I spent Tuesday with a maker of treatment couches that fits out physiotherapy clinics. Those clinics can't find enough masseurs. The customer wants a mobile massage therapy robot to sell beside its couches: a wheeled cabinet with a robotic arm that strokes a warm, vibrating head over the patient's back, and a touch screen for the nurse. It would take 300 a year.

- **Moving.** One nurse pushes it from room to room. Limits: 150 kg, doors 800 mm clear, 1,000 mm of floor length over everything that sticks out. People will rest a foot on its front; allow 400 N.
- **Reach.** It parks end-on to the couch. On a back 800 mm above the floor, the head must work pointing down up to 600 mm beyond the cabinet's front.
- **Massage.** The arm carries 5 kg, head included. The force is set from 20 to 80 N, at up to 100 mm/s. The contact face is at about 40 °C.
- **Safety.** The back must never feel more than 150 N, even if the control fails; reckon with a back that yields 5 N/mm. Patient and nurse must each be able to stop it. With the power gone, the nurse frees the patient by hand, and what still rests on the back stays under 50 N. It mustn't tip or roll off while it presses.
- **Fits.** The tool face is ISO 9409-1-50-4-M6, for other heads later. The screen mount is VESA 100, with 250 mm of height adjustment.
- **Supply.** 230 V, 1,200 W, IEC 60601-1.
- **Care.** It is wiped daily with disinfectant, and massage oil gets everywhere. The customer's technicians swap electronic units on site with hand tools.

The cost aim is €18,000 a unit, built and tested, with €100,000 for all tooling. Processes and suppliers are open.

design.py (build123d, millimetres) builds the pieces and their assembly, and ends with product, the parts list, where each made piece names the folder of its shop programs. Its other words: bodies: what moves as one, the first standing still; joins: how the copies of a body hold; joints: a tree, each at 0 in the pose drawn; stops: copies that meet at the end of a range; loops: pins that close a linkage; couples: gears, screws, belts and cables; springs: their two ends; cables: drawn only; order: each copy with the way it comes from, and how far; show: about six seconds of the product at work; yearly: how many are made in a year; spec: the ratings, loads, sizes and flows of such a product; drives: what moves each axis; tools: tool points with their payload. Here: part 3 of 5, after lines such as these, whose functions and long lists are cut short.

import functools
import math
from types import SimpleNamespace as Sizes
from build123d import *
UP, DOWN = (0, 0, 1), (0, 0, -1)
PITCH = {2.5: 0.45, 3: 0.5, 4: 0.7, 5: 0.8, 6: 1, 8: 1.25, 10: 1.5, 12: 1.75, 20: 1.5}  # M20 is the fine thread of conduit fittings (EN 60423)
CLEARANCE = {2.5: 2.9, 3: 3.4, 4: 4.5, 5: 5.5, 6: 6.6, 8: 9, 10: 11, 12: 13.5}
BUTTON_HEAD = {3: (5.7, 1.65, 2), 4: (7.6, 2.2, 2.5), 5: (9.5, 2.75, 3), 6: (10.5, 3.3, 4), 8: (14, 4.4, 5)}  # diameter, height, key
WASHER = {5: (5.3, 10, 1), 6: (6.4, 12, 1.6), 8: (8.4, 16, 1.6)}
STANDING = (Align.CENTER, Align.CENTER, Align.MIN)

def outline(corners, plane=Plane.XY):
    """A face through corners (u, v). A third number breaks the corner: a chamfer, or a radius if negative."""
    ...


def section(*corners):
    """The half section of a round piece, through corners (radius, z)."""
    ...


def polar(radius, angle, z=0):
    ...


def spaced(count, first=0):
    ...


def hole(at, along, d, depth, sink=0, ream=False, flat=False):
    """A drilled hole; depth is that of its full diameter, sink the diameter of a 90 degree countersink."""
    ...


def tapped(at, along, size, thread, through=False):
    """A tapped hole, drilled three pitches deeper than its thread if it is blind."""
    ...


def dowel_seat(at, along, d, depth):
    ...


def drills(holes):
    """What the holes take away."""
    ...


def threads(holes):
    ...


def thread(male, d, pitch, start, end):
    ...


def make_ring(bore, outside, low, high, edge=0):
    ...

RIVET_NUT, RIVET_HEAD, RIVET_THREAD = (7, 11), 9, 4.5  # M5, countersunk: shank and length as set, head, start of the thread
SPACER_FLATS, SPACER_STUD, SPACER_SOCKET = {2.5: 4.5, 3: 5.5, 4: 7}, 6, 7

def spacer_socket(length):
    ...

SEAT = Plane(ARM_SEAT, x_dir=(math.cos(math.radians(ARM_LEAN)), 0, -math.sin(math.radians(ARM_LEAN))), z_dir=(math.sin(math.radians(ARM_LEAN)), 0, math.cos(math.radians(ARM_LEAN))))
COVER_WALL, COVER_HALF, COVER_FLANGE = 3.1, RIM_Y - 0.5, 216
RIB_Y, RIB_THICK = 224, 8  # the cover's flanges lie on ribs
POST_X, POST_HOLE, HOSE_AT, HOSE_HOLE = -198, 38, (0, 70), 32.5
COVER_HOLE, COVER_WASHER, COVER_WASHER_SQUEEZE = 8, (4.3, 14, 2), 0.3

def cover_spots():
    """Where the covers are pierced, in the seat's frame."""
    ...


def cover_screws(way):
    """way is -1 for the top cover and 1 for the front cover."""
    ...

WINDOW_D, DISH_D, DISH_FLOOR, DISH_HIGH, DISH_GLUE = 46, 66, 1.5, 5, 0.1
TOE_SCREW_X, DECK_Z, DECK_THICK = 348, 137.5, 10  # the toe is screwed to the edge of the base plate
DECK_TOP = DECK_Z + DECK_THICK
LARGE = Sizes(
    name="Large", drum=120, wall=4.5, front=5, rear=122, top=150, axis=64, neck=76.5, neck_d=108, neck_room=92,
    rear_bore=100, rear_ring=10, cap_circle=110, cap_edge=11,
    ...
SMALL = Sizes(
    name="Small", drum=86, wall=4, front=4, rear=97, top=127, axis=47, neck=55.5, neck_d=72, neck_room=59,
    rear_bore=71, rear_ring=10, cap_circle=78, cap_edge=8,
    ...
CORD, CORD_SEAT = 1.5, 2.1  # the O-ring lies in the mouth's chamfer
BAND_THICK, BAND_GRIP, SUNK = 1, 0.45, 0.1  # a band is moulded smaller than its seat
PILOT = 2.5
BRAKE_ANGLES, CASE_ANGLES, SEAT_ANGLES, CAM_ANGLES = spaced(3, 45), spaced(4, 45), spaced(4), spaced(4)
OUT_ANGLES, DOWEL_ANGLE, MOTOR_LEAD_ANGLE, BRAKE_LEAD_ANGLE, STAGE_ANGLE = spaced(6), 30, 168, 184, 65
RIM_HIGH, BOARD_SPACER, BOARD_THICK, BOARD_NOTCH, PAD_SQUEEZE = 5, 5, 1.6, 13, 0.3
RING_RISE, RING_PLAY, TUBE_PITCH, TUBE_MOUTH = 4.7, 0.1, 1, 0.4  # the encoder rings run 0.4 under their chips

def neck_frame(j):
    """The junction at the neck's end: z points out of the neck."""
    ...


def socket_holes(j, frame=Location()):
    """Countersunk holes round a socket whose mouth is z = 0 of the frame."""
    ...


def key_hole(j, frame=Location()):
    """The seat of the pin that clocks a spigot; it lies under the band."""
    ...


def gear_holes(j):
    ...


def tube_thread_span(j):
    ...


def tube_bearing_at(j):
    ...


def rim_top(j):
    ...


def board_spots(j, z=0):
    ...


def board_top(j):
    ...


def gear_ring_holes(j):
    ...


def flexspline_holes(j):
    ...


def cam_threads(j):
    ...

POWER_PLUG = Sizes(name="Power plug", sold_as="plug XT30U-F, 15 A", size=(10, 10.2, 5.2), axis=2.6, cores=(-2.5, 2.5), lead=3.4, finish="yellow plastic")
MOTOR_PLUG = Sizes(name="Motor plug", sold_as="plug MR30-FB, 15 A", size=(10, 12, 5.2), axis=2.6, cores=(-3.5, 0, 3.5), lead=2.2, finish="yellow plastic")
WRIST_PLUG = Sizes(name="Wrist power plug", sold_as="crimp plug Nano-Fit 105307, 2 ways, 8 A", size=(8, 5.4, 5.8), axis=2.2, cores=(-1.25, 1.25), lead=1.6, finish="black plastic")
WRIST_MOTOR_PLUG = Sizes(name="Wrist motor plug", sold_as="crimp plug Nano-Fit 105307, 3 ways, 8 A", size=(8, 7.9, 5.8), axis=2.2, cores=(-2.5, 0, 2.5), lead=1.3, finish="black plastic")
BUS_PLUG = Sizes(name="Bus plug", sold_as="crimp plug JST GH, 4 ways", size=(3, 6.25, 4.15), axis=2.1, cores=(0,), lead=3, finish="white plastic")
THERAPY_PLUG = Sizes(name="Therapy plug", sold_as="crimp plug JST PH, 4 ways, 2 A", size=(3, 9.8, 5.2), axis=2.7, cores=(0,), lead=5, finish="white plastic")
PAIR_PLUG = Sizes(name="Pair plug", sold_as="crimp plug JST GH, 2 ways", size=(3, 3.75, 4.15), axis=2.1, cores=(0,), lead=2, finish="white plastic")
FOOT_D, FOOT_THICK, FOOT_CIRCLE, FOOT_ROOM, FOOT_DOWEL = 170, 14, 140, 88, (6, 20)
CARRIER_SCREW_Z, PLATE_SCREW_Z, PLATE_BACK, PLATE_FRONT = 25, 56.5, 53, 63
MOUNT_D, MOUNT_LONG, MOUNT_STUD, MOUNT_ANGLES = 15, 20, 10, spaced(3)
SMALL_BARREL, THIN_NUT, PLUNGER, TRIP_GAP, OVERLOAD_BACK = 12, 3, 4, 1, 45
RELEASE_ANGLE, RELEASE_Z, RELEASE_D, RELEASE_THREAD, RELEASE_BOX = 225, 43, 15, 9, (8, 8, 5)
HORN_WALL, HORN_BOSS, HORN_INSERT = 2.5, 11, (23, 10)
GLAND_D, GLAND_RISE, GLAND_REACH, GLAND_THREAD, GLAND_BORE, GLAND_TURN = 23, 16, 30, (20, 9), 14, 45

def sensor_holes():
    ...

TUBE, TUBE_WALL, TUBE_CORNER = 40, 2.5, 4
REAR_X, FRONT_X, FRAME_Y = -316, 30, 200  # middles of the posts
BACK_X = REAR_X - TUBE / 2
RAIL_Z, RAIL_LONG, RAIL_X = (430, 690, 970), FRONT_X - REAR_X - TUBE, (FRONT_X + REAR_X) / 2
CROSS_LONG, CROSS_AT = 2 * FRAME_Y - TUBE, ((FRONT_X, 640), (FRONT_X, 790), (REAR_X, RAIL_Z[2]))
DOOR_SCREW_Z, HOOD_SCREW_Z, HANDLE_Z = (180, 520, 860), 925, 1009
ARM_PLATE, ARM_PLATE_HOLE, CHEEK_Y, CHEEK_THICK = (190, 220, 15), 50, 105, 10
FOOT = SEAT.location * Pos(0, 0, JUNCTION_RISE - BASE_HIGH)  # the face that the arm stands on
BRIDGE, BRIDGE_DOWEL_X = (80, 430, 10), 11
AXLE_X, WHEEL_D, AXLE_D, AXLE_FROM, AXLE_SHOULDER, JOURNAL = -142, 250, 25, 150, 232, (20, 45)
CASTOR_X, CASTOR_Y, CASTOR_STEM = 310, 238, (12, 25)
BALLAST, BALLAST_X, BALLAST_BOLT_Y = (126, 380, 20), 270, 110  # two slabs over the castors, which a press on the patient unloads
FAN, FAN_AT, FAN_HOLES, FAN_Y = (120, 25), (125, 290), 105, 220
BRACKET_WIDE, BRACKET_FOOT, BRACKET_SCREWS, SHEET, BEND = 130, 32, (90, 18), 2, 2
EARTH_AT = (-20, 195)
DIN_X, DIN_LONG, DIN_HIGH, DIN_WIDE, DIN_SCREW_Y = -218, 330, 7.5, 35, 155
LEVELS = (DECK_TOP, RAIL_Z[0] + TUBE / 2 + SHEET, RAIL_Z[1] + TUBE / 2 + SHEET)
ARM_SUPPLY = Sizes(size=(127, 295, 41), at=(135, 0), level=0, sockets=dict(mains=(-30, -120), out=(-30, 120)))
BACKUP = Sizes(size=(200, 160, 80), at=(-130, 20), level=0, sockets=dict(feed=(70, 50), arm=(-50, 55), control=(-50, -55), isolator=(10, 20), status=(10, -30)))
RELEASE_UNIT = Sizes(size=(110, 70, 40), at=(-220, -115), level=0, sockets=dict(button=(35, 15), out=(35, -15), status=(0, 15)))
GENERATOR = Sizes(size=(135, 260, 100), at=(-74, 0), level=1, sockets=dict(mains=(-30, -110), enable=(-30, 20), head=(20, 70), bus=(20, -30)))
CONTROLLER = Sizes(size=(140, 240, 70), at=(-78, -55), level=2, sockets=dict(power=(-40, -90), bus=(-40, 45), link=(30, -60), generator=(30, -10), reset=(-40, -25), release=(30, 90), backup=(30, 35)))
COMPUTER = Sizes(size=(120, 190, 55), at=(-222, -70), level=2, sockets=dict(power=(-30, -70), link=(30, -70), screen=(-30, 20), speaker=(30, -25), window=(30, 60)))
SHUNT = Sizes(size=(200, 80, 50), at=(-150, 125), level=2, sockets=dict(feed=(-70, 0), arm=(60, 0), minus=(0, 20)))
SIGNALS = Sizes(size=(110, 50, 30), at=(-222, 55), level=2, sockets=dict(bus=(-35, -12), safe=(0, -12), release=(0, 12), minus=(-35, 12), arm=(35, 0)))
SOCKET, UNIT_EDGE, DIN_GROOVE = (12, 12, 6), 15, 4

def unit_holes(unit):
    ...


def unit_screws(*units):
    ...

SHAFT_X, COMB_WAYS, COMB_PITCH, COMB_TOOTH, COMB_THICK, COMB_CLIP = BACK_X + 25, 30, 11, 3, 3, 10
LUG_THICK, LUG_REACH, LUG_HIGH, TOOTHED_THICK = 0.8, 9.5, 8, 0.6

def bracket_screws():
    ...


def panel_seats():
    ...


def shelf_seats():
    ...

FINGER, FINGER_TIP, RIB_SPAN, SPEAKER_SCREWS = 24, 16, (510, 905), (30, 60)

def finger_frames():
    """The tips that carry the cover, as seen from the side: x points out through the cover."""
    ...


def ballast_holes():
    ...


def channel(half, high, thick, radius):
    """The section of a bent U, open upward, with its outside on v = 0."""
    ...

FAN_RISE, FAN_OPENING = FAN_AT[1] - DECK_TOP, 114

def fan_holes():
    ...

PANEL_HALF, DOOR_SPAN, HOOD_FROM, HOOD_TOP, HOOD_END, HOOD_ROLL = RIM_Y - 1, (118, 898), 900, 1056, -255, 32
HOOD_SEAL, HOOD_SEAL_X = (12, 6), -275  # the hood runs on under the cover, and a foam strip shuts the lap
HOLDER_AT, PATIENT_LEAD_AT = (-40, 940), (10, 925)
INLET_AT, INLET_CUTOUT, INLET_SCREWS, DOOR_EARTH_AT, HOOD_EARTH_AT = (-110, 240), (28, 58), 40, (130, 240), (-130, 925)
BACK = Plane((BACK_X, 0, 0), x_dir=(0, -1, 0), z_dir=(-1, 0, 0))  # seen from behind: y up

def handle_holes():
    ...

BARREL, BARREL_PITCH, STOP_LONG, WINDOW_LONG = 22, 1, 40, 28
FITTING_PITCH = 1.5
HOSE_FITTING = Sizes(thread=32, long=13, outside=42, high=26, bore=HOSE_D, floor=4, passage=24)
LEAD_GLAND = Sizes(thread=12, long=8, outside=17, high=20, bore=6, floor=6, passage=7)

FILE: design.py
def make_fitting(size):
    r, shank = size.outside / 2, size.thread / 2
    with BuildPart() as fitting:
        revolve(section((size.passage / 2, -size.long, 0.5), (shank, -size.long, 0.5), (shank, 0), (r, 0), (r, 5), (r - 1.5, 5), (r - 1.5, 8), (r, 8), (r, size.high, -2),
                        (size.bore / 2, size.high, 0.5), (size.bore / 2, size.floor), (size.passage / 2, size.floor)), Axis.Z)
    return fitting.part


# The patient holds a stop switch; between sessions it hangs in a holder on the hood
SWITCH_D, SWITCH_LONG, HOLDER_OUT, HOLDER_WIDE, HOLDER_WALL = 26, 95, 23, 18, 3


def make_patient_switch():
    """The neck under its head, z = 0, hangs in the holder."""
    r = SWITCH_D / 2
    with BuildPart() as switch:
        revolve(section((0, 25 - SWITCH_LONG), (4, 25 - SWITCH_LONG), (r, 50 - SWITCH_LONG, -20), (r, 0), (r + 4, 0, -1), (r + 4, 19, -5), (8, 19), (8, 25, -3), (0, 25)), Axis.Z)
    return switch.part


def make_switch_holder():
    """Its back is screwed to z = 0; its ring, open to pass the lead, stands round an axis along y."""
    r = SWITCH_D / 2
    with BuildPart() as holder:
        with BuildSketch(Plane.XZ):
            with Locations((0, HOLDER_OUT)):
                Circle(r + HOLDER_WALL)
            Rectangle(2 * r - 6, HOLDER_OUT, align=(Align.CENTER, Align.MIN))
            with Locations((0, HOLDER_OUT)):
                Circle(r + 0.3, mode=Mode.SUBTRACT)
                Rectangle(r, 2 * r, align=(Align.CENTER, Align.MIN), mode=Mode.SUBTRACT)
        extrude(amount=HOLDER_WIDE / 2, both=True)
        with Locations((0, 0, HOLDER_OUT)):
            CounterBoreHole(CLEARANCE[5] / 2, BUTTON_HEAD[5][0] / 2 + 0.5, HOLDER_OUT - 3)
    return holder.part


def make_grommet(bore, hole_d, outside, high):
    """The inside of the cover is z = 0."""
    r = hole_d / 2
    with BuildPart() as grommet:
        revolve(section((bore / 2, -4), (r - 0.5, -4), (r + 1.5, -0.1), (r, -0.1), (r, COVER_WALL), (outside / 2, COVER_WALL), (outside / 2 - 1, COVER_WALL + high, -1.5), (bore / 2 + high / 7, COVER_WALL + high), (bore / 2, COVER_WALL + high / 3)), Axis.Z)
    return grommet.part


SPEAKER = (62, 60, 50)


def speaker_holes():
    return [tapped((-x, 0, 0), UP, 4, 10) for x in SPEAKER_SCREWS]


def make_speaker():
    """In the frame of the rib's finger, standing on z = 0."""
    with BuildPart() as speaker:
        with Locations((-10 - SPEAKER[0] / 2, 0, 0)):
            Box(SPEAKER[0], SPEAKER[2], SPEAKER[1], align=STANDING)
        with Locations(Pos(-10, 0, SPEAKER[1] / 2) * Rot(0, -90, 0)):
            Cone(21, 8, 8, align=STANDING, mode=Mode.SUBTRACT)
        add(drills(speaker_holes()), mode=Mode.SUBTRACT)
    return speaker.part


# Twin-wheel castor: its stem is the z axis, and the wheels trail along x
CASTOR_D, CASTOR_TRAIL, CASTOR_HUB, CASTOR_HALF, CASTOR_NECK = 100, 35, 84, 34, DECK_Z - 8


def make_castor_stem():
    with BuildPart() as stem:
        revolve(section((0, 108), (7, 108), (7, CASTOR_NECK), (CASTOR_STEM[0] / 2, CASTOR_NECK), (CASTOR_STEM[0] / 2, DECK_Z + CASTOR_STEM[1]), (0, DECK_Z + CASTOR_STEM[1])), Axis.Z)
        with BuildSketch(Plane.XY.offset(CASTOR_NECK)):
            RegularPolygon(12, 6, major_radius=False)
        extrude(amount=DECK_Z - CASTOR_NECK)
    return stem.part


def make_castor_fork():
    axle = (CASTOR_TRAIL, CASTOR_D / 2)
    with BuildPart() as fork:
        with BuildSketch(Plane.XZ):
            with Locations(axle):
                Circle(46)
            add(outline([(-17, 110), (-11, 50), (70, 70), (17, 110)]))
            with Locations(axle):
                Circle(5.05, mode=Mode.SUBTRACT)
        extrude(amount=8, both=True)
        revolve(section((0, 102), (19, 102, -3), (19, CASTOR_NECK, -3), (0, CASTOR_NECK)), Axis.Z)
        extrude(outline([(74, 66), (88, 58), (88, 64), (74, 74)], Plane.XZ), amount=8, both=True)
        extrude(outline([(87, 57), (112, 50, -2), (112, 56, -2), (87, 65)], Plane.XZ), amount=20, both=True)  # the brake pedal is one piece with the fork
        with Locations((0, 0, 107.9)):
            Cylinder(7.05, 30, align=STANDING, mode=Mode.SUBTRACT)
    return fork.part


def make_castor_wheels():
    side = [(0, -CASTOR_HALF - 2), (CASTOR_HUB / 2, -CASTOR_HALF, -3), (CASTOR_HUB / 2, -8.2), (5, -8.2)]
    with BuildPart() as wheels:
        revolve(section(*side, *[(r, -z, *edge) for r, z, *edge in side[::-1]]), Axis.Z)
    return wheels.part


def make_castor_tyre():
    with BuildPart() as tyre:
        revolve(section((CASTOR_HUB / 2, -11), (CASTOR_D / 2, -11, -5), (CASTOR_D / 2, 11, -5), (CASTOR_HUB / 2, 11)), Axis.Z)
    return tyre.part


# ---------------------------------------------------------------- screen and its arm

POST_FOOT, POST_SHOULDER, POST_D, POST_JOURNAL = RAIL_Z[2] + TUBE / 2 + BRIDGE[2], 1288, 32, 20  # so high that links and lead clear the handle and the cabinet's top edge
SWIVEL_BUSH, BUSH_FLANGE, BUSH_PRESS = (20.1, 23, 11.5), (30, 1.5), 0.06  # ISO 3547 flanged bush: bore as fitted, seat and length; one in each end of the knuckle
TONGUE, TONGUE_HALF, TONGUE_NOSE, PIVOT_GAP, KNUCKLE_REACH = 26, 20, 17, 26, 34
BOSS_D, BOSS_TOP = 38, 40
KNUCKLE_Z = POST_SHOULDER + BUSH_FLANGE[1] + TONGUE_HALF
POST_END, POST_CAP = KNUCKLE_Z + BOSS_TOP + 1, (34, 26)
STOP_PIN, STOP_PIN_X, STOP_PIN_Z = 8, 23, POST_SHOULDER - 7
POST_PIN, KNUCKLE_PIN = (20, 11), (32, 20)  # length, and how deep it is pressed in
SWIVEL_STOPS = (57, 303)  # headings of the two pins in the post
CAP_DOWEL, CAP_DOWEL_X = (3, 10), 7  # it keeps the swivel from turning the cap and undoing its screw
LINK_LONG, LINK_EAR, LINK_WEB, LINK_SHEET, LINK_BEND, LINK_SETBACK = 240, 8, 11.8, 2, 3, 4
LINK_SKIRT = 9.2  # leaves under 8 between the links, too little for a finger
LIFT_STOPS = (-29, 42)  # the links lie on the two bevels of the knuckle's nose
# A spring between the links carries the screen: 300 N x 26 mm against 7.8 N m
SPRING_AT, SPRING_WIRE, SPRING_D, SPRING_FREE, SPRING_RATE = 32, 3, 20, 127, 5.25
SPRING_PIN, E_CLIP, TILT_WASHER = 6, (5, 11, 0.7), (6.4, 18, 1.6)
LINK_HALF = TONGUE / 2 + WASHER[6][2] + LINK_SHEET
HEAD_LINK_NOSE, HEAD_LINK_REACH, HEAD_LINK_BLOCK, HEAD_LINK_BAR = 8, 104, 34, (20, 36)
PAN_HALF, TILT_X, TILT_NOSE, YOKE_WEB, YOKE_HALF, YOKE_EAR, YOKE_CORNER = 18, 28, 12, 17, 22, 10, 15
VESA, VESA_PLATE = 100, 118  # VESA MIS-D 100
SCREEN, SCREEN_CORNER, SCREEN_WALL = (420, 266), 26, 2.6
TRAY_DEEP, TRAY_LOW, TRAY_STEP, TRAY_ROUND, TRAY_LEAN, TRAY_SEAM = 20, 15, (-78, -64), 8, 8, (4, 0.3)
SCREEN_SCREWS = [(side * 190, y, deep) for side in (-1, 1) for y, deep in ((108, TRAY_DEEP), (-5, TRAY_DEEP), (-108, TRAY_LOW))]
SCREEN_SLOTS, SCREEN_SLOT, SCREEN_LEAD = ((270, 108), (210, -88)), 4, (0, -91, LEAD_GLAND.thread + 0.3)  # length and height of each vent, and their width
PINHOLE_AT, PINHOLE_D = (176, 120), 3  # for the monitor's microphone
BEZEL_THICK, BEZEL_EDGE, PANEL, PANEL_RISE, PICTURE, PANEL_SUNK = 12, 5, (362, 214, 12), 5, (346, 196), 9
REBATE, WINDOW_CORNER = (PANEL[0] + 2, PANEL[1] + 2), 4.5


def post_holes():
    holes = [tapped((0, 0, POST_FOOT), UP, 8, 22), tapped((0, 0, POST_END), DOWN, 8, 22), dowel_seat((BRIDGE_DOWEL_X, 0, POST_FOOT), UP, FOOT_DOWEL[0], 13)]
    holes += [dowel_seat((CAP_DOWEL_X, 0, POST_END), DOWN, CAP_DOWEL[0], CAP_DOWEL[1] / 2 + 1)]
    return holes + [dowel_seat(polar(POST_D / 2, a, STOP_PIN_Z), polar(-1, a), STOP_PIN, POST_PIN[1] + 1) for a in SWIVEL_STOPS]


def make_screen_post():
    journal = (POST_JOURNAL - 0.06) / 2
    with BuildPart() as post:
        revolve(section((0, POST_FOOT), (POST_D / 2, POST_FOOT, 1), (POST_D / 2, POST_SHOULDER, 0.3), (journal, POST_SHOULDER), (journal, POST_END, 0.8), (0, POST_END)), Axis.Z)
        add(drills(post_holes()), mode=Mode.SUBTRACT)
    return post.part


def post_cap_holes():
    return [hole((CAP_DOWEL_X, 0, 0), UP, CAP_DOWEL[0] + 0.2, CAP_DOWEL[1] / 2 + 1)]


def make_post_cap():
    d, high = POST_CAP
    with BuildPart() as cap:
        revolve(section((4.5, 0), (d / 2, 0, 0.5), (d / 2, high, -3), (7, high, 0.5), (7, high - 9), (4.5, high - 9)), Axis.Z)
        add(drills(post_cap_holes()), mode=Mode.SUBTRACT)
    return cap.part


def pivot_holes(x):
    return [hole((x, -TONGUE / 2, way * PIVOT_GAP / 2), (0, 1, 0), 6.1, TONGUE, ream=True) for way in (-1, 1)]


def knuckle_holes():
    return pivot_holes(KNUCKLE_REACH) + [dowel_seat((STOP_PIN_X, 0, -TONGUE_HALF), UP, STOP_PIN, KNUCKLE_PIN[1] + 1)]


def nose_bevels():
    """Where a link lies at each end of the lift: x runs along the link, and z points into it."""
    web = LINK_WEB - LINK_BEND + math.sqrt(LINK_BEND ** 2 - (LINK_BEND - WASHER[6][2]) ** 2)  # the tongue's edges meet the link in its bends
    return [Pos(KNUCKLE_REACH, 0, way * PIVOT_GAP / 2) * Rot(0, -angle, 0) * Rot(90 - 90 * way, 0, 0) * Pos(0, 0, web) for way, angle in zip((1, -1), LIFT_STOPS)]


def make_swivel_knuckle():
    with BuildPart() as knuckle:
        with BuildSketch(Plane.XY.offset(-TONGUE_HALF)) as plan:
            Circle(BOSS_D / 2)
            Rectangle(KNUCKLE_REACH + TONGUE_NOSE, TONGUE, align=(Align.MIN, Align.CENTER))
            fillet(plan.vertices().filter_by_position(Axis.X, 1, BOSS_D / 2), 9)
        extrude(amount=2 * TONGUE_HALF)
        with Locations(*nose_bevels()):
            Box(TONGUE, 2 * TONGUE, TONGUE, align=(Align.MIN, Align.CENTER, Align.MIN), mode=Mode.SUBTRACT)
        Cylinder(BOSS_D / 2, BOSS_TOP, align=STANDING)
        Cylinder(SWIVEL_BUSH[1] / 2, 4 * BOSS_TOP, mode=Mode.SUBTRACT)
        add(drills(knuckle_holes()), mode=Mode.SUBTRACT)
    return knuckle.part


def make_swivel_bush():
    """Its flange bears on z = 0."""
    (bore, seat, long), (flange, thick) = SWIVEL_BUSH, BUSH_FLANGE
    r = (seat + BUSH_PRESS) / 2
    with BuildPart() as bush:
        revolve(section((bore / 2, thick), (flange / 2, thick), (flange / 2, 0), (r, 0), (r, thick - long, 0.5), (bore / 2, thick - long)), Axis.Z)
    return bush.part

def screen_link_holes():
    return [hole((x, -LINK_HALF, 0), (0, 1, 0), 6.3, 2 * LINK_HALF) for x in (0, SPRING_AT, LINK_LONG)]


def make_screen_link():
    """A channel, open downward; its pivots lie on the x axis."""
    top = LINK_WEB + LINK_SHEET
    with BuildPart() as link:
        extrude(outline([(u, top - v, *edge) for u, v, *edge in channel(LINK_HALF, top + LINK_SKIRT, LINK_SHEET, LINK_BEND)], Plane.YZ.offset(LINK_SETBACK)), amount=LINK_LONG - 2 * LINK_SETBACK, dir=(1, 0, 0))
        for start in (-LINK_HALF, LINK_HALF - LINK_SHEET):
            with BuildSketch(Plane.XZ.offset(start)):
                with Locations((LINK_LONG / 2, 0)):
                    SlotCenterToCenter(LINK_LONG, 2 * LINK_EAR)
            extrude(amount=LINK_SHEET)
        add(drills(screen_link_holes()), mode=Mode.SUBTRACT)
    return link.part


LEAD_CLIP, LEAD_CLIP_RISE, LEAD_CLIPS_AT = (16, 18, 1.5), 5, (70, 190)  # two clips hold the screen's lead under the lower link


def make_lead_clip():
    """It sticks on by z = 0, and the lead runs along x."""
    long, wide, base = LEAD_CLIP
    with BuildPart() as clip:
        Box(long, wide, base, align=STANDING)
        with BuildSketch(Plane.YZ.shift_origin((0, 0, LEAD_CLIP_RISE))):
            Circle(LEAD_GLAND.bore / 2 + 1.2)
            Circle(LEAD_GLAND.bore / 2 - 0.1, mode=Mode.SUBTRACT)
            Rectangle(LEAD_GLAND.bore, 4, align=(Align.MIN, Align.CENTER), mode=Mode.SUBTRACT)
        extrude(amount=long / 4, both=True)
    return clip.part


def make_spring_pin():
    """Its head bears on z = 0."""
    r, groove, at = (SPRING_PIN - 0.05) / 2, E_CLIP[0] / 2, -2 * LINK_HALF - 0.5
    with BuildPart() as pin:
        revolve(section((0, 2), (5, 2, 0.5), (5, 0), (r, 0), (r, at), (groove, at), (groove, at - E_CLIP[2] - 0.05), (r, at - E_CLIP[2] - 0.05), (r, at - 3, 0.5), (0, at - 3)), Axis.Z)
    return pin.part


def make_e_clip():
    with BuildPart() as clip:
        add(make_ring(*E_CLIP[:2], 0, E_CLIP[2]))
        Box(E_CLIP[1], 0.82 * E_CLIP[0], 2, align=(Align.MIN, Align.CENTER, Align.CENTER), mode=Mode.SUBTRACT)
    return clip.part


def make_balance_spring(span):
    """Its hooks lie round two pins along y, at z = 0 and z = span."""
    loop, middle = (SPRING_D - SPRING_WIRE) / 2, (SPRING_D - SPRING_PIN) / 2 - SPRING_WIRE
    with BuildPart() as spring:
        with BuildLine(Plane.XZ) as hook:
            Line((loop, middle + loop + 1), (loop, middle))
            CenterArc((0, middle), loop, 0, -210)
        with BuildSketch(Plane.XY.offset(middle + loop + 1)):
            with Locations((loop, 0)):
                Circle(SPRING_WIRE / 2 - 0.03)
        sweep(path=hook.line)
        mirror(about=Plane.XY.offset(span / 2))
        add(make_ring(SPRING_D - 2 * SPRING_WIRE, SPRING_D, middle + loop, span - middle - loop))  # 32 coils
    return spring.part


def head_link_holes():
    return pivot_holes(0) + [hole((HEAD_LINK_REACH, 0, HEAD_LINK_BAR[1]), DOWN, 8.3, HEAD_LINK_BAR[1] - HEAD_LINK_BAR[0])]


def make_head_link():
    low, high = HEAD_LINK_BAR
    with BuildPart() as link:
        with Locations((-HEAD_LINK_NOSE, 0, 0)):
            Box(HEAD_LINK_NOSE + HEAD_LINK_BLOCK, TONGUE, 2 * TONGUE_HALF, align=(Align.MIN, Align.CENTER, Align.CENTER))
        with BuildSketch(Plane.XY.offset(low)):
            with Locations(((HEAD_LINK_REACH + HEAD_LINK_BLOCK - 8) / 2, 0)):
                SlotCenterToCenter(HEAD_LINK_REACH - HEAD_LINK_BLOCK + 8, TONGUE)
        extrude(amount=high - low)
        add(drills(head_link_holes()), mode=Mode.SUBTRACT)
    return link.part


def pan_block_holes():
    return [hole((0, 0, PAN_HALF), DOWN, 8.1, 2 * PAN_HALF), hole((TILT_X, -TONGUE / 2, 0), (0, 1, 0), 6.1, TONGUE, ream=True)]


def make_pan_block():
    with BuildPart() as block:
        Cylinder(TONGUE / 2, 2 * PAN_HALF)
        Box(TILT_X + TILT_NOSE, TONGUE, 2 * PAN_HALF, align=(Align.MIN, Align.CENTER, Align.CENTER))
        add(drills(pan_block_holes()), mode=Mode.SUBTRACT)
    return block.part


def yoke_holes():
    return [hole((-LINK_HALF, 0, YOKE_WEB + LINK_SHEET), (1, 0, 0), 6.3, 2 * LINK_HALF)]


def make_tilt_yoke():
    """Its web lies on z = 0, and its ears stand to both sides along x."""
    pivot = YOKE_WEB + LINK_SHEET
    with BuildPart() as yoke:
        extrude(outline(channel(LINK_HALF, pivot + YOKE_EAR, LINK_SHEET, BEND), Plane.XZ), amount=YOKE_HALF, both=True)
        fillet(yoke.edges().filter_by(Axis.X).group_by(Axis.Z)[-1], YOKE_CORNER)
        add(drills(yoke_holes()), mode=Mode.SUBTRACT)
    return yoke.part


def make_mounting_plate():
    with BuildPart() as plate:
        with BuildSketch():
            RectangleRounded(VESA_PLATE, VESA_PLATE, 4)
            with GridLocations(VESA, VESA, 2, 2):
                Circle(CLEARANCE[4] / 2, mode=Mode.SUBTRACT)
        extrude(amount=SHEET)
    return plate.part


def tray_form(grow, below=2):
    """The solid inside the screen's back, grown by a wall: z points away from the viewer."""
    wide, high = (size + 2 * (grow - SCREEN_WALL) for size in SCREEN)
    lean = math.tan(math.radians(TRAY_LEAN))
    with BuildPart() as form:
        for z in (-below, TRAY_DEEP + grow):
            with BuildSketch(Plane.XY.offset(z)):
                RectangleRounded(wide - 2 * z * lean, high - 2 * z * lean, SCREEN_CORNER + grow - SCREEN_WALL - z * lean)
        loft(ruled=True)
        (foot, crest), shift = TRAY_STEP, grow * 0.17
        extrude(outline([(-200, TRAY_LOW + grow), (foot - shift, TRAY_LOW + grow, grow - 20), (crest - shift, TRAY_DEEP + grow, -20 - grow), (crest + 20, TRAY_DEEP + grow), (crest + 20, 40), (-200, 40)], Plane.YZ),
                amount=wide, both=True, mode=Mode.SUBTRACT)
        rim = [e for e in form.edges() if e.bounding_box().min.Z > TRAY_LOW - 1 and not (abs(e.center().X) < 1 and abs(e.center().Y) < 100)]
        fillet(rim, TRAY_ROUND + grow)
    return form.part


def tray_holes():
    return [(x, y, CLEARANCE[3]) for x, y, _ in SCREEN_SCREWS] + [(a * VESA / 2, b * VESA / 2, CLEARANCE[4]) for a in (-1, 1) for b in (-1, 1)] + [SCREEN_LEAD]


def make_screen_back():
    with BuildPart() as back:
        add(tray_form(SCREEN_WALL))
        split(bisect_by=Plane.XY)
        add(tray_form(0), mode=Mode.SUBTRACT)
        with BuildSketch(Plane.XY.offset(TRAY_LOW - 1)):
            for x, y, d in tray_holes():
                with Locations((x, y)):
                    Circle(d / 2)
            for long, y in SCREEN_SLOTS:
                with Locations((0, y)):
                    SlotOverall(long, SCREEN_SLOT)
        extrude(amount=TRAY_DEEP, mode=Mode.SUBTRACT)
    return back.part


def bezel_holes():
    return [tapped((x, y, 0), DOWN, 3, 7.5) for x, y, _ in SCREEN_SCREWS] + [hole((*PINHOLE_AT, 0), DOWN, PINHOLE_D, BEZEL_THICK)]


def make_bezel():
    with BuildPart() as bezel:
        with BuildSketch():
            RectangleRounded(*SCREEN, SCREEN_CORNER)
        extrude(amount=-BEZEL_THICK)
        fillet(bezel.edges().group_by(Axis.Z)[0], BEZEL_EDGE)
        with BuildSketch():  # room for the trimmed rim of the back
            RectangleRounded(*SCREEN, SCREEN_CORNER)
            RectangleRounded(*[size - 2 * TRAY_SEAM[0] for size in SCREEN], SCREEN_CORNER - TRAY_SEAM[0], mode=Mode.SUBTRACT)
        extrude(amount=-TRAY_SEAM[1], mode=Mode.SUBTRACT)
        for size, deep in ((PICTURE, BEZEL_THICK), (REBATE, PANEL_SUNK + 0.3)):
            with BuildSketch():
                with Locations((0, PANEL_RISE)):
                    RectangleRounded(*size, WINDOW_CORNER)
            extrude(amount=-deep, mode=Mode.SUBTRACT)
        add(drills(bezel_holes()), mode=Mode.SUBTRACT)
    return bezel.part


def panel_holes():
    return [tapped((a * VESA / 2, b * VESA / 2, TRAY_DEEP), DOWN, 4, 9) for a in (-1, 1) for b in (-1, 1)]


def make_touch_panel():
    with BuildPart() as panel:
        with BuildSketch(Plane.XY.offset(-PANEL_SUNK)):
            with Locations((0, PANEL_RISE)):
                RectangleRounded(*PANEL[:2], 4)
        extrude(amount=PANEL[2])
        Box(220, VESA + 16, TRAY_DEEP, align=STANDING)
        add(drills(panel_holes()), mode=Mode.SUBTRACT)
    return panel.part


# ---------------------------------------------------------------- pieces

PIECES, PLACES, JOINS = {}, {}, []
BODIES = {"cabinet": []}
WHITE, GREY, BLUE, DARK = "#f2f1f4 paint", "#a3a9ad paint", "#a5cde8 plastic", "#35373a paint"
ALUMINIUM, STEEL = "aluminium 6061-T6", "mild steel S235"


def made(name, material, finish, listed=(), **more):
    PIECES[name] = {"folder": name.lower().replace(" ", "_"), "material": material, "finish": finish, **({"threads": list(listed)} if listed else {}), **more}


def bought(name, sold_as, finish, material, grams, listed=(), **more):
    PIECES[name] = {"bought": sold_as, "finish": finish, "material": material, "grams": grams, **({"threads": list(listed)} if listed else {}), **more}


def standard(kind, size):
    """The name of a standard part."""
    norm = {"Cap screw": "ISO4762", "Countersunk screw": "ISO10642", "Button screw": "ISO7380", "Nut": "ISO4032", "Lock nut": "ISO7040",
            "Friction washer": "NYLON", "Dowel": "ISO2338", "E-clip": "DIN6799", "O-ring": "ORING"}[kind]
    PIECES[f"{kind} {size}"] = {"bought": f"{norm} {size}"}
    return f"{kind} {size}"


def cap_screw(d, length):
    return standard("Cap screw", f"M{d}x{length}")


def flat_screw(d, length):
    return standard("Countersunk screw", f"M{d}x{length}")


def button_screw(d, length):
    return standard("Button screw", f"M{d}x{length}")


def dowel(d, length):
    return standard("Dowel", f"{d}x{length}")


def spacer(d, length):
    name, ends = f"Spacer M{d}x{length}", [thread(True, d, PITCH[d], 0, -SPACER_STUD), thread(False, d, PITCH[d], length, length - spacer_socket(length))]
    bought(name, f"hexagon spacer M{d} x {length}, male-female", "brass", "brass", round(SPACER_FLATS[d] ** 2 * length / 135 + 0.1, 1), ends)
    return name


def bearing_rings(j, role):
    """The names of the inner and the outer ring."""
    bore, outside, width = getattr(j, role)
    number = {(40, 52): 6808, (35, 47): 6807, (25, 32): 6705, (20, 27): 6704, (10, 15): 6700}[bore, outside]
    for ring in ("inner", "outer"):
        bought(f"Bearing {number} {ring} ring", f"ball bearing {number}-2RS C3, {bore} x {outside} x {width}", "steel", "steel", round((outside ** 2 - bore ** 2) * width * 0.0022, 1))
    return f"Bearing {number} inner ring", f"Bearing {number} outer ring"


for side in ("Right", "Left"):
    made(f"{side} shell", "ABS", WHITE)
for name in ("Top cover", "Front cover"):
    made(name, "ABS", GREY)
made("Window dish", "ABS", "#b9bdc0 plastic")
made("Toe", "ABS", "#97a3ab paint")
for name in ("Shell block", "Shell foot", "Toe rib"):
    made(name, "ABS", "white plastic")
for name in ("Rear door", "Rear hood"):
    made(name, "aluminium 5052-H32", GREY)
made("Handle", "aluminium 6063-T6", "aluminium")
for name in ("Base plate", "Rear post", "Front post", "Side rail", "Cross rail", "Arm plate", "Cheek", "Bridge", "Cover rib", "Cover lug", "Stub axle", "Ballast"):
    made(name, STEEL, DARK)
for name in ("Lower shelf", "Upper shelf", "Fan bracket"):
    made(name, "steel DC01", "zinc steel")
for j in (LARGE, SMALL):
    made(f"{j.name} housing", "aluminium A356", WHITE)
    made(f"{j.name} cap", "ABS", BLUE)
    made(f"{j.name} output flange", ALUMINIUM, "aluminium", [thread(False, j.tube_thread, TUBE_PITCH, j.cup_floor, j.gear_face + PILOT)])
    made(f"{j.name} cable tube", ALUMINIUM, "aluminium", [thread(True, j.tube_thread, TUBE_PITCH, *tube_thread_span(j))])
    made(f"{j.name} rotor shaft", "alloy steel 42CrMo4", "blackened steel")
    made(f"{j.name} brake seat", ALUMINIUM, "aluminium")
    made(f"{j.name} stator housing", ALUMINIUM, "aluminium")
    made(f"{j.name} slide ring", "acetal (POM)", "#55585c plastic")
    made(f"{j.name} band", "silicone", "#ecebee rubber")
    made(f"{j.name} drive board", "FR4", "green plastic")
    gear = f"strain wave reducer size {j.size}, {j.ratio}:1, hollow, with crossed roller output bearing for a tilting moment of {j.tilting} N m"
    brake = f"spring-applied power-off brake 48 V, {j.brake_torque} N m"
    motor = f"frameless brushless motor {j.stator} mm, 48 V {j.watts} W, {j.torque[0]} N m rated, {j.torque[1]} N m peak"
    bought(f"{j.name} circular spline", gear, "steel", "steel", j.grams[0], threads(gear_ring_holes(j)))
    bought(f"{j.name} flexspline", gear, "steel", "steel", j.grams[1], threads(flexspline_holes(j)))
    bought(f"{j.name} wave generator", gear, "steel", "steel", j.grams[2], threads(cam_threads(j)))
    bought(f"{j.name} stator", motor, "copper", "steel", j.grams[3])
    bought(f"{j.name} rotor", motor, "blackened steel", "steel", j.grams[4])
    bought(f"{j.name} brake", brake, "blackened steel", "steel", j.grams[5])
    bought(f"{j.name} brake hub", brake, "steel", "steel", j.grams[6])
    bought(f"{j.name} wave washer", f"wave washer for bearing seat {j.rear_bearing[1]}, free height 1.5", "steel", "spring steel", round(j.rear_bearing[1] / 45, 1), flexible=True)
    for name, seat, d, (_, thick, wall) in (("circlip", "bore", j.tube_bearing[1], j.clip), ("shaft ring", "shaft", j.front_bearing[0], j.shaft_ring)):
        bought(f"{j.name} {name}", f"two-turn spiral retaining ring without lugs, for a {d} {seat}, {thick} x {wall}", "blackened steel", "spring steel", round(d * thick * wall / 40, 1), flexible=True)
    for name, (inside, outside, pairs) in (("motor", j.motor_ring), ("output", j.output_ring)):
        sold_as = f"multipole nonius encoder ring {outside} x {inside} on its carrier, two tracks of {pairs} and {pairs - 1} pole pairs"
        bought(f"{j.name} {name} encoder ring", sold_as, "dark grey plastic", "ferrite", round(outside ** 2 / 100))
    bought(f"{j.name} gap pad", f"self-adhesive thermal gap pad {j.stage[0]} x {j.stage[1]}, 3 W/m K", "grey rubber", "silicone", round(j.stage[0] * j.stage[1] / 70, 1))
for kind in (POWER_PLUG, MOTOR_PLUG, WRIST_PLUG, WRIST_MOTOR_PLUG, BUS_PLUG, THERAPY_PLUG, PAIR_PLUG):
    bought(kind.name, kind.sold_as, kind.finish, "PA6", round(math.prod(kind.size) / 500, 1))
made("Root band", "silicone", "#ecebee rubber")
made("Arm base", ALUMINIUM, WHITE)
made("Collar", "silicone", "#c4c7cb rubber")
made("Elbow", "aluminium A356", WHITE)
for name in ("Upper tube", "Forearm tube"):
    made(name, ALUMINIUM, WHITE)
made("Tool flange", ALUMINIUM, "#8d8a8e paint")
for name in ("Upper hose clip", "Forearm hose clip"):
    made(name, "acetal (POM)", "white plastic")
made("Sensor cover", "acetal (POM)", "#7d7a80 plastic")
made("Head shell", "PA12", "white plastic")
made("Head carrier", ALUMINIUM, "aluminium")
made("Head plate", ALUMINIUM, "aluminium", [thread(False, SMALL_BARREL, BARREL_PITCH, PLATE_BACK, PLATE_FRONT)])
made("Head sleeve", "silicone", "#4a4b52 rubber")
made("Head nose", "acetal (POM)", "white plastic")
made("Therapy face", ALUMINIUM, "aluminium")
made("Head board", "FR4", "green plastic")
made("Screen post", "aluminium 7075-T6", "aluminium")
for name in ("Swivel knuckle", "Pan block"):
    made(name, ALUMINIUM, "aluminium")
made("Head link", ALUMINIUM, WHITE)
made("Screen link", "structural steel S355", "#b4b4b6 paint")
made("Post cap", ALUMINIUM, "black paint")
for name in ("Tilt yoke", "Mounting plate"):
    made(name, "steel DC01", "black paint")
made("Screen back", "ABS", "#ece8e8 paint")
made("Bezel", "ABS", "#3f4146 paint")

bought("Force sensor", "six-axis force and torque sensor, 200 N, 48 V, CAN, with latching sockets, ISO 9409-1-50-4-M6", "#77757b paint", "aluminium", 300, threads(sensor_holes()))
bought("Vibration motor", "vibration motor 24 V 5 W, 3600 rpm, enclosed eccentric of 120 g mm", "steel", "steel", 110)
bought("Rubber mount", f"rubber-metal mount {MOUNT_D} x {MOUNT_LONG}, M4 stud and thread, 40 Shore A, 17 N/mm along and 3 N/mm across", "black rubber", "rubber NR", 8,
       [thread(False, 4, PITCH[4], 0, SPACER_SOCKET), thread(True, 4, PITCH[4], MOUNT_LONG, MOUNT_LONG + MOUNT_STUD)])
bought("Overload switch", "plunger switch M12 x 1, 24 V, two positively opening break contacts, 1 to open and 4 of overtravel", "steel", "brass", 14,
       [thread(True, SMALL_BARREL, BARREL_PITCH, OVERLOAD_BACK, PLATE_FRONT)])
bought("Thin nut", "thin lock nut M12 x 1 for a switch", "steel", "brass", 2.5, [thread(False, SMALL_BARREL, BARREL_PITCH, 0, THIN_NUT)])
bought("Heater", "foil heater 24 V 20 W with thermistor, thermostat and 50 C thermal fuse", "orange rubber", "silicone", 4)
bought("Horn insert", "threaded insert M20 x 1.5, to bond in", "brass", "brass", 9, [thread(False, GLAND_THREAD[0], FITTING_PITCH, 0, HORN_INSERT[1])])
bought("Hose gland", "swivelling elbow fitting M20 x 1.5 with a latch for 16 mm corrugated conduit", "#3c4650 plastic", "PA6", 14, [thread(True, GLAND_THREAD[0], FITTING_PITCH, 0, GLAND_THREAD[1])])
bought("Hose reducer", "reducing coupler with latches for 28 and 16 mm corrugated conduit", "white plastic", "PA6", 13)
for name, size, sold_as, grams in (("Hose", HOSE_FITTING, "sealed bulkhead fitting M32 x 1.5 with a latch for 28 mm corrugated conduit", 28), ("Lead", LEAD_GLAND, "cable gland M12 x 1.5 with strain relief", 4)):
    bought(f"{name} fitting", sold_as, "black plastic", "PA6", grams, [thread(True, size.thread, FITTING_PITCH, 0, -size.long)])
    bought(f"{name} fitting nut", f"lock nut M{size.thread} x 1.5 for a fitting", "black plastic", "PA6", round(grams / 6, 1), [thread(False, size.thread, FITTING_PITCH, 0, 5)])
bought("Touch panel", "15.6 inch open-frame touch monitor, 24 V 15 W, VESA 100", "#14306e plastic", "glass", 1500, threads(panel_holes()))
bought("Swivel bush", "dry-running acetal flanged bush 20 x 23 x 11.5, flange 30 x 1.5", "black plastic", "acetal (POM)", 2)
bought("Tilt washer", "PA66 large washer ISO 7093 6.4 x 18 x 1.6", "white plastic", "PA6", 0.4)
bought("Balance spring", f"extension spring with hooks, wire {SPRING_WIRE}, outside {SPRING_D}, free length {SPRING_FREE}, {SPRING_RATE} N/mm", "zinc steel", "spring steel", 110)
bought("Spring pin", f"clevis pin {SPRING_PIN} x 37 with a groove for an E-clip", "zinc steel", "steel", 9)
for name, (long, _) in (("Post pin", POST_PIN), ("Knuckle pin", KNUCKLE_PIN)):
    bought(name, f"hardened dowel pin ISO 8734 {STOP_PIN} m6 x {long}", "steel", "steel", 0.4 * long)
bought("Rivet nut", "countersunk blind rivet nut M5, knurled, for walls of 1.5 to 4", "zinc steel", "steel", 1.8, [thread(False, 5, PITCH[5], -RIVET_THREAD, -RIVET_NUT[1])], set=True)
bought("Rear wheel", "wheel 250 x 40, solid rubber tyre, ball bearings, bore 20", "#3a3634 rubber", "PA6", 1700)
bought("Wheel washer", "large washer ISO 7093 8.4 x 24 x 2", "zinc steel", "steel", 6)
CASTOR = "twin-wheel castor 100 mm with brake, M12 x 25 stem, 100 kg"
bought("Castor stem", CASTOR, "zinc steel", "steel", 70, [thread(True, 12, 1.75, DECK_Z, DECK_Z + CASTOR_STEM[1])])
bought("Castor fork", CASTOR, "#b9b2a4 plastic", "PA6", 200)
bought("Castor wheels", CASTOR, "#e2d9c6 plastic", "PA6", 240)
bought("Castor tyre", CASTOR, "#3a3634 plastic", "polyurethane", 55)
bought("Arm supply", "medical power supply 230 V to 48 V 1000 W", "aluminium", "steel", 1950, threads(unit_holes(ARM_SUPPLY)))
bought("Backup unit", "DC backup unit 48 V 25 A with charger and LiFePO4 battery 2.5 Ah, with cell protection, thermistor, fused outlets, terminals for a battery isolator and timed shutdown", "dark grey paint", "steel", 3200, threads(unit_holes(BACKUP)))
bought("Release unit", "brake release unit 48 V 0.6 A, fused, with its own eight lithium AA cells, button input and low-battery contact", "yellow plastic", "ABS", 320, threads(unit_holes(RELEASE_UNIT)))
bought("Signal terminals", "terminal module 60 V 2 A with five plug-in sockets", "grey plastic", "PA6", 90, threads(unit_holes(SIGNALS)))
bought("Generator", "isolated therapy generator 230 V to 24 V 60 W, with enable input and an isolated gateway from CAN to RS-485", "light grey paint", "steel", 2500, threads(unit_holes(GENERATOR)))
bought("Controller", "robot motion controller 24 V 30 W, CAN", "dark grey paint", "steel", 1800, threads(unit_holes(CONTROLLER)))
bought("Computer", "fanless computer 24 V 40 W", "black paint", "aluminium", 1300, threads(unit_holes(COMPUTER)))
bought("Shunt regulator", "shunt regulator 54 V with 100 W braking resistor", "aluminium", "aluminium", 700, threads(unit_holes(SHUNT)))
bought("Terminal block", "rail terminal block 250 V 16 A, L N PE", "grey plastic", "PA6", 150)
bought("Control supply", "rail DC converter 48 V to 24 V 150 W", "aluminium", "steel", 600)
bought("Safety relay", "programmable two-channel safety relay 24 V, four inputs, undelayed outputs (10 ms), CAN status port, feedback inputs and monitored reset", "yellow plastic", "PA6", 320)
bought("Contactor", "DC contactor 48 V 32 A, coil 24 V, with mirror contact", "light grey plastic", "PA6", 300)
bought("Breaker", "electronic circuit breaker 48 V DC, 16 A, trips at 17.6 A within 0.1 s", "light grey plastic", "PA6", 120)
bought("Cable comb", f"clip-on strain relief comb, {COMB_WAYS} ways", "black plastic", "PA6", 35)
bought("Mounting rail", "mounting rail EN 60715, 35 x 7.5 x 330", "zinc steel", "steel", 120)
bought("Fan", "fan 120 x 25, 24 V 3 W", "black plastic", "PBT", 150, threads(fan_holes()))
bought("Mains inlet", "IEC 60320 C14 inlet 250 V 10 A with two T8A fuses and filter", "black plastic", "PA6", 100)
bought("Main switch", "lockable four-pole main switch, two poles 250 V AC 16 A and two 60 V DC 32 A, with a through terminal for earth and shrouded terminals", "#35373a plastic", "PA6", 190)
bought("Earth lug", "crimp ring terminal M5, 1.5 mm2, bent upright", "brass", "brass", 1)
bought("Toothed lock washer", "serrated lock washer DIN 6798 A 5.3", "zinc steel", "spring steel", 0.2)
bought("Stop button", "emergency stop button 22 mm, two break contacts", "#a02432 plastic", "PC", 45, [thread(True, BARREL, BARREL_PITCH, 0, -16)])
bought("Release button", "guarded momentary push button 12 mm, IP67, 24 V DC 0.2 A, one make contact", "#a3a9ad plastic", "PC", 4, [thread(True, SMALL_BARREL, BARREL_PITCH, 0, -RELEASE_THREAD)])
bought("Patient switch", "hand-held patient stop switch 24 V, two break contacts, on a coiled lead that draws out to 3 m", "light grey plastic", "ABS", 60)
bought("Switch holder", "wall holder for a 26 mm hand switch", "light grey plastic", "PA6", 8)
bought("Hood seal", "self-adhesive closed-cell EPDM foam strip 12 x 6", "black rubber", "foam", 5)
bought("Hook foam", "self-adhesive closed-cell EPDM foam ring 30 x 14 x 3", "black rubber", "foam", 0.3)
bought("Cover washer", "sealing washer 4.3 x 14 x 2, EPDM bonded to stainless steel", "#5b5f63 rubber", "rubber EPDM", 1)
bought("Foot washer", "heavy washer DIN 7349 5.3 x 15 x 2", "zinc steel", "steel", 2.4)
bought("Lead clip", "self-adhesive clip for 6 mm cable", "black plastic", "PA6", 1)
bought("Sensor window", "infrared distance sensor 22 mm, 5 V, USB", "#33161f plastic", "PC", 30, [thread(True, BARREL, BARREL_PITCH, 0, -16)])
bought("Panel nut", "panel nut M22 x 1", "black plastic", "PA6", 3, [thread(False, BARREL, BARREL_PITCH, 0, 5)])
bought("Speaker", "boxed loudspeaker 8 ohm 5 W", "black plastic", "ABS", 120, threads(speaker_holes()))
bought("Post grommet", "grommet for 32 mm post", "black rubber", "rubber", 12)
bought("Lead grommet", "grommet for 6 mm cable", "black rubber", "rubber", 1)

# ---------------------------------------------------------------- places, in the order of assembly


def place(name, at, body):
    """One more copy; gives its name."""
    PLACES.setdefault(name, []).append(at)
    copy = f"{name}-{len(PLACES[name])}"
    BODIES.setdefault(body, []).append(copy)
    return copy


def heading(frame, way):
    return [round(v, 6) for v in (frame * Pos(way)).position - frame.position]


def point(frame, *at):
    return [round(v, 3) for v in (frame * Pos(*at)).position]


def bring(steps, copies, frame, way, travel, then=()):
    """then: further straight moves on the way out, in the cabinet's coordinates."""
    first = heading(frame, way)
    steps.append({"put": list(copies), **({"path": [[travel * v for v in first], *map(list, then)]} if then else {"from": first, "travel": travel})})


def fit(steps, name, at, body, way=UP, travel=60):
    """Places a copy, and brings it in from a way in its own coordinates."""
    bring(steps, [copy := place(name, at, body)], at, way, travel)
    return copy


def fit_all(steps, name, places, body, way=UP, travel=60, then=()):
    """Copies that come the same way share a step."""
    ways = {}
    for at in places:
        ways.setdefault(tuple(round(v, 3) + 0 for v in heading(at, way)), (at, []))[1].append(place(name, at, body))
    for at, copies in ways.values():
        bring(steps, copies, at, way, travel, then)
    return [copy for _, copies in ways.values() for copy in copies]


def add_group(steps, name, inner, frame, way, travel, then=()):
    steps.append({"group": name, "steps": inner})
    bring(steps, ["@" + name], frame, way, travel, then)


def stretch(steps, name, at, body):
    """A rubber band, sleeve or boot."""
    steps.append({"put": [copy := place(name, at, body)], "in_place": "opened"})
    return copy


def over(frame, holes, lift=0):
    """The places of screws whose heads bear that far above these holes."""
    return [frame * Plane(h.at - h.along * lift, z_dir=-h.along).location for h in holes]


def round_about(frame, circle, angles, z, way=UP):
    return [frame * Plane(polar(circle / 2, a, z), z_dir=way).location for a in angles]


def join(how, first, *others):
    JOINS.extend([first, other, how] for other in others)


def close_junction(steps, j, socket, body, banded=True):
    """Radial screws and the band of a socket, once the spigot is in."""
    fit_all(steps, flat_screw(*j.radial), over(socket, socket_holes(j), -SUNK), body, travel=25)
    if banded:
        stretch(steps, f"{j.name} band", socket, body)


def clocking_pin(steps, j, socket, piece, body):
    """It is pressed into a socket's wall before the spigot comes."""
    seat = over(socket, [key_hole(j)], -j.key[1] - SUNK)[0]
    join("press", piece, fit(steps, dowel(*j.key), seat, body, travel=20))


def o_ring(steps, j, socket, body, travel=30):
    return fit(steps, standard("O-ring", f"{j.spigot}x{CORD}"), socket * Pos(0, 0, -CORD / 2), body, DOWN, travel)


def module(axis, j, drum, output, housing_body, output_body):
    """One joint: its steps."""
    # All three bearings are pressed against an anvil in the gear's bore, before the output flange closes it
    steps, rotor_body, size = [], f"{axis} rotor", j.name
    far, fixed = j.rear + 10, functools.partial(fit, at=drum, body=housing_body)
    clocking_pin(steps, j, drum * neck_frame(j), fixed(steps, f"{size} housing"), housing_body)
    gear = [place(f"{size} circular spline", drum, housing_body), place(f"{size} flexspline", output, output_body), place(f"{size} wave generator", drum, rotor_body)]
    bring(steps, gear, drum, DOWN, 60)
    fit_all(steps, cap_screw(*j.gear_screw), over(drum, gear_holes(j), j.gear_flange[1] - j.gear_flange[0]), housing_body, travel=40)
    shaft = fit(steps, f"{size} rotor shaft", drum, rotor_body, UP, far)
    fit_all(steps, cap_screw(*j.cam_screw), over(drum, cam_threads(j), j.cam_flange[1]), rotor_body, travel=far)
    fixed(steps, f"{size} brake seat", travel=far)
    fit_all(steps, cap_screw(*j.seat_screw), round_about(drum, j.seat_circle, SEAT_ANGLES, j.gear_rear + j.seat_grip), housing_body, travel=far)

    def bearing(into, role, z, inner_body, outer_body, way):
        rings = [place(name, drum * Pos(0, 0, z), body) for name, body in zip(bearing_rings(j, role), (inner_body, outer_body))]
        bring(into, rings, drum, way, far)
        return rings

    front = bearing(steps, "front_bearing", j.front_at, rotor_body, housing_body, UP)
    shaft_ring = fit(steps, f"{size} shaft ring", drum, rotor_body, UP, far)
    brake = [place(f"{size} brake", drum, housing_body), place(f"{size} brake hub", drum, rotor_body)]
    bring(steps, brake, drum, UP, far)
    fit_all(steps, cap_screw(*j.brake_screw), round_about(drum, j.brake_circle, BRAKE_ANGLES, j.seat_rear + j.brake_long - 3), housing_body, travel=far)
    rotor = fit(steps, f"{size} rotor", drum, rotor_body, UP, far)
    motor = []
    case = fixed(motor, f"{size} stator housing")
    fixed(motor, f"{size} wave washer", way=DOWN)
    rear = bearing(motor, "rear_bearing", j.rear_at, rotor_body, housing_body, DOWN)
    stator = fixed(motor, f"{size} stator", way=DOWN)
    add_group(steps, f"{axis} motor", motor, drum, UP, far)
    fit_all(steps, cap_screw(*j.case_screw), round_about(drum, j.case_circle, CASE_ANGLES, j.seat_rear + j.case_flange), housing_body, travel=far)
    third = bearing(steps, "tube_bearing", tube_bearing_at(j), output_body, rotor_body, UP)
    clip = fit(steps, f"{size} circlip", drum, rotor_body, UP, 30)
    hub = []
    flange = fit(hub, f"{size} output flange", output, output_body)
    pin = fit(hub, dowel(*j.out_dowel), output * Pos(polar(j.out_circle / 2, DOWEL_ANGLE, j.gear_face - j.out_dowel[1] / 2)), output_body)
    tube = fit(hub, f"{size} cable tube", output, output_body, DOWN, far + 10)
    add_group(steps, f"{axis} output", hub, output, DOWN, far + 10)
    fit_all(steps, cap_screw(*j.out_screw), round_about(output, j.out_circle, OUT_ANGLES, j.cup_floor, DOWN), output_body, travel=40)
    outer_ring = fit(steps, f"{size} motor encoder ring", drum, rotor_body, UP, 30)
    inner_ring = fit(steps, f"{size} output encoder ring", output, output_body, UP, 30)
    pad = fit(steps, f"{size} gap pad", drum * Rot(0, 0, STAGE_ANGLE) * Pos(j.stage[2], 0, rim_top(j)), housing_body, UP, 30)
    fit_all(steps, spacer(j.board_screw, BOARD_SPACER), [drum * Pos(at) for at in board_spots(j, rim_top(j))], housing_body, travel=30)
    board = fit(steps, f"{size} drive board", drum * Pos(0, 0, board_top(j) - BOARD_THICK), housing_body, UP, 30)
    fit_all(steps, cap_screw(j.board_screw, 5), [drum * Pos(at) for at in board_spots(j, board_top(j))], housing_body, travel=30)
    fit(steps, f"{size} slide ring", output, output_body, DOWN, 30)
    o_ring(steps, j, output, output_body)
    join("press", shaft, front[0], rear[0], third[1])
    join("press", flange, pin)
    join("glue", shaft, rotor, outer_ring)
    join("glue", case, stator, pad)
    join("glue", tube, inner_ring, third[0])
    join("snap", clip, shaft)
    join("snap", shaft_ring, shaft)
    return Sizes(axis=axis, j=j, drum=drum, output=output, body=housing_body, output_body=output_body, steps=steps, stator=stator, rotor=rotor, gear=gear, board=board)


ORDER, HERE = [], Location()
X, Y = (1, 0, 0), (0, 1, 0)
BY_THE_DOOR = (-560, 0, 0)

# The welded frame
frame = []
deck = fit(frame, "Base plate", HERE, "cabinet")
for side in (-1, 1):
    join("weld", deck, fit(frame, "Stub axle", Pos(AXLE_X, 0, DECK_Z - AXLE_D / 2) * Rot(-90 * side, 0, 0), "cabinet", (0, side, 0)))
posts = {(x, side): fit(frame, name, Pos(x, side * FRAME_Y, 0), "cabinet") for name, x in (("Rear post", REAR_X), ("Front post", FRONT_X)) for side in (-1, 1)}
join("weld", deck, *posts.values())
side_rails, top_rails = {}, {}
for side in (-1, 1):
    for z in RAIL_Z:
        top_rails[side] = side_rails[side, z] = fit(frame, "Side rail", Pos(RAIL_X, side * FRAME_Y, z) * Rot(0, 0, 90 + 90 * side), "cabinet", (0, -1, 0))
        join("weld", top_rails[side], posts[REAR_X, side], posts[FRONT_X, side])
cross_rails = [fit(frame, "Cross rail", Pos(x, 0, z), "cabinet", (math.copysign(1, x), 0, 0)) for x, z in CROSS_AT]
for rail, (x, _) in zip(cross_rails, CROSS_AT):
    join("weld", rail, posts[x, -1], posts[x, 1])
cheeks = [fit(frame, "Cheek", Plane.XZ.offset(side * CHEEK_Y - CHEEK_THICK / 2).location, "cabinet", X) for side in (-1, 1)]
for cheek in cheeks:
    join("weld", cheek, *cross_rails[:2])
join("weld", fit(frame, "Arm plate", FOOT, "cabinet"), *cheeks)
join("weld", fit(frame, "Bridge", Pos(POST_X, 0, POST_FOOT - BRIDGE[2]), "cabinet"), *top_rails.values())
for side in (-1, 1):
    plate = Plane.XZ.offset(-side * RIB_Y - RIB_THICK / 2).location
    join("weld", posts[FRONT_X, side], fit(frame, "Cover rib", plate, "cabinet", (0, 0, -side)))
    join("weld", top_rails[side], fit(frame, "Cover lug", plate, "cabinet", (0, 0, -side)))
ORDER += frame
for side in (-1, 1):
    join("crimp", posts[REAR_X, side], *fit_all(ORDER, "Rivet nut", over(Pos(REAR_X, side * FRAME_Y, 0), panel_seats()), "cabinet", travel=20))
    for z in RAIL_Z[:2]:
        join("crimp", side_rails[side, z], *fit_all(ORDER, "Rivet nut", over(Pos(RAIL_X, side * FRAME_Y, z), shelf_seats()), "cabinet", travel=20))

# Wheels and ballast; the screws go in with thread locker
CASTOR_HEADINGS, JOINTS = {-1: 197, 1: 197}, []


def hinge(name, on, moves, frame, axis=UP, **more):
    JOINTS.append({"name": name, "type": "hinge", "on": on, "moves": moves, "at": point(frame, 0, 0, 0), "axis": heading(frame, axis), **more})

for side, word in ((-1, "right"), (1, "left")):
    axle = Pos(AXLE_X, side * AXLE_SHOULDER, WHEEL_D / 2) * Rot(-90 * side, 0, 0)
    fit(ORDER, "Rear wheel", axle, f"{word} wheel", UP, 70)
    fit(ORDER, "Wheel washer", axle * Pos(0, 0, JOURNAL[1]), "cabinet")
    fit(ORDER, button_screw(8, 16), axle * Pos(0, 0, JOURNAL[1] + 2), "cabinet")
    hinge(f"{word} wheel", "cabinet", f"{word} wheel", axle)
    stem = Pos(CASTOR_X, side * CASTOR_Y, 0) * Rot(0, 0, CASTOR_HEADINGS[side])
    axle = stem * Pos(CASTOR_TRAIL, 0, CASTOR_D / 2) * Rot(90, 0, 0)
    castor = [place("Castor stem", stem, "cabinet"), place("Castor fork", stem, f"{word} castor"), place("Castor wheels", axle, f"{word} castor wheels")]
    bring(ORDER, castor + [place("Castor tyre", axle * Pos(0, 0, z), f"{word} castor wheels") for z in (-20.5, 20.5)], HERE, DOWN, 40)
    fit(ORDER, standard("Lock nut", "M12"), stem * Pos(0, 0, DECK_TOP), "cabinet", travel=30)
    hinge(f"{word} castor", "cabinet", f"{word} castor", stem * Pos(0, 0, 120))
    hinge(f"{word} castor wheels", f"{word} castor", f"{word} castor wheels", axle)
for level in range(2):
    fit(ORDER, "Ballast", slab := Pos(BALLAST_X, 0, DECK_TOP + level * BALLAST[2]), "cabinet", X, 250)
fit_all(ORDER, cap_screw(10, 50), over(slab, ballast_holes()), "cabinet")


# Electrics
def unit_place(unit, on_rail=False):
    return Pos(*unit.at, LEVELS[unit.level] + (DIN_HIGH - DIN_GROOVE) * on_rail)


def earth_point(steps, at, count, fastener):
    """Lugs on a toothed washer, which bites through the paint; gives their places."""
    fit(steps, "Toothed lock washer", at, "cabinet")
    lugs = [at * Pos(0, 0, TOOTHED_THICK + k * LUG_THICK) * Rot(0, 0, angle) for k, angle in enumerate(spaced(count))]
    for lug in lugs:
        fit(steps, "Earth lug", lug, "cabinet")
    fit(steps, fastener, lugs[-1] * Pos(0, 0, LUG_THICK), "cabinet")
    return lugs


def from_below(spots, z):
    return [Plane((x, y, z), z_dir=DOWN).location for x, y in spots]


fit_all(ORDER, "Arm supply", [unit_place(ARM_SUPPLY)], "cabinet", travel=50, then=[(300, 0, 0)])
fit(ORDER, "Backup unit", unit_place(BACKUP), "cabinet", (-1, 0, 0), 400)
fit(ORDER, "Release unit", unit_place(RELEASE_UNIT), "cabinet", (-1, 0, 0), 200)
fit_all(ORDER, cap_screw(4, 16), from_below(unit_screws(ARM_SUPPLY, BACKUP, RELEASE_UNIT), DECK_Z), "cabinet")
DECK_LUGS = earth_point(ORDER, Pos(*EARTH_AT, DECK_TOP), 3, button_screw(5, 10))
FAN_FRAMES = []
for side in (-1, 1):
    bracket = Pos(FAN_AT[0], side * FAN_Y, DECK_TOP) * Rot(0, 0, 90 + 90 * side)
    fit(ORDER, "Fan bracket", bracket, "cabinet", (0, -1, 0))
    fit_all(ORDER, button_screw(5, 10), [Pos(x, y, DECK_TOP + SHEET) for x, y in bracket_screws() if y * side > 0], "cabinet")
    FAN_FRAMES.append(fan := bracket * Pos(0, 0, FAN_RISE) * Rot(-90, 0, 0))
    fit(ORDER, "Fan", fan, "cabinet", (-side, 0, 0), 250)
    fit_all(ORDER, button_screw(4, 10), over(fan, fan_holes(), SHEET), "cabinet")
SPEAKER_FRAME = Plane.XZ.offset(RIB_Y - RIB_THICK / 2).location * finger_frames()[2].location * Rot(180, 0, 0)
fit(ORDER, "Speaker", SPEAKER_FRAME, "cabinet", X, 150)
fit_all(ORDER, cap_screw(4, 16), over(SPEAKER_FRAME, speaker_holes(), RIB_THICK), "cabinet")


# Hood, handle and covers
def earth_stud(steps, at):
    """On the inside of a rear panel."""
    fit(steps, button_screw(5, 10), BACK.location * Pos(*at, SHEET), "cabinet")
    return earth_point(steps, BACK.location * Pos(*at, 0) * Rot(180, 0, 0), 1, standard("Nut", "M5"))


def in_panel(steps, name, nut, face, wall, body="cabinet", travel=60):
    """A part goes through a panel from outside, and takes a nut behind it."""
    fit(steps, name, face, body)
    fit(steps, nut, face * Pos(0, 0, -wall) * Rot(180, 0, 0), body, travel=travel)
    return face


def hang_cover(name, steps, way):
    add_group(ORDER, name, steps, SEAT.location, UP, 400)
    seats = [SEAT.location * spot.location * Pos(0, 0, COVER_WALL - COVER_WASHER_SQUEEZE) for spot in cover_screws(way)]
    fit_all(ORDER, "Cover washer", seats, "cabinet")
    fit_all(ORDER, button_screw(4, 12), [seat * Pos(0, 0, COVER_WASHER[2]) for seat in seats], "cabinet")


steps, HOLDER = [], BACK.location * Pos(*HOLDER_AT, SHEET)
join("glue", fit(steps, "Rear hood", HERE, "cabinet"), fit(steps, "Hood seal", Pos(HOOD_SEAL_X, 0, HOOD_TOP), "cabinet"))
HOOD_LUGS = earth_stud(steps, HOOD_EARTH_AT)
PATIENT_GLAND = in_panel(steps, "Lead fitting", "Lead fitting nut", BACK.location * Pos(*PATIENT_LEAD_AT, SHEET), SHEET)
holder = fit(steps, "Switch holder", HOLDER, "cabinet")
fit(steps, button_screw(5, 12), HOLDER * Pos(0, 0, 3), "cabinet")
fit(steps, standard("Nut", "M5"), HOLDER * Pos(0, 0, -SHEET) * Rot(180, 0, 0), "cabinet")
add_group(ORDER, "rear hood", steps, HERE, (-1, 0, 0), 80)
fit_all(ORDER, button_screw(5, 12), [BACK.location * Pos(side * FRAME_Y, HOOD_SCREW_Z, SHEET) for side in (-1, 1)], "cabinet")
fit(ORDER, "Handle", handle := Pos(BACK_X - SHEET, 0, HANDLE_Z), "cabinet", (-1, 0, 0))
fit_all(ORDER, cap_screw(8, 20), over(handle, handle_holes(), SHEET + TUBE_WALL), "cabinet", travel=65)
steps, SPOTS = [], cover_spots()
cover = fit(steps, "Top cover", SEAT.location, "cabinet")
HOSE_FOOT = in_panel(steps, "Hose fitting", "Hose fitting nut", SEAT.location * SPOTS.hose.location * Pos(0, 0, COVER_WALL), COVER_WALL)
for name, spot in (("Post grommet", SPOTS.post), ("Lead grommet", SPOTS.lead)):
    join("snap", fit(steps, name, SEAT.location * spot.location, "cabinet", UP, 20), cover)
hang_cover("top cover", steps, -1)
steps = []
cover = fit(steps, "Front cover", SEAT.location, "cabinet")
join("glue", cover, fit(steps, "Window dish", dish := SEAT.location * SPOTS.window.location * Pos(0, 0, COVER_WALL + DISH_GLUE), "cabinet"))
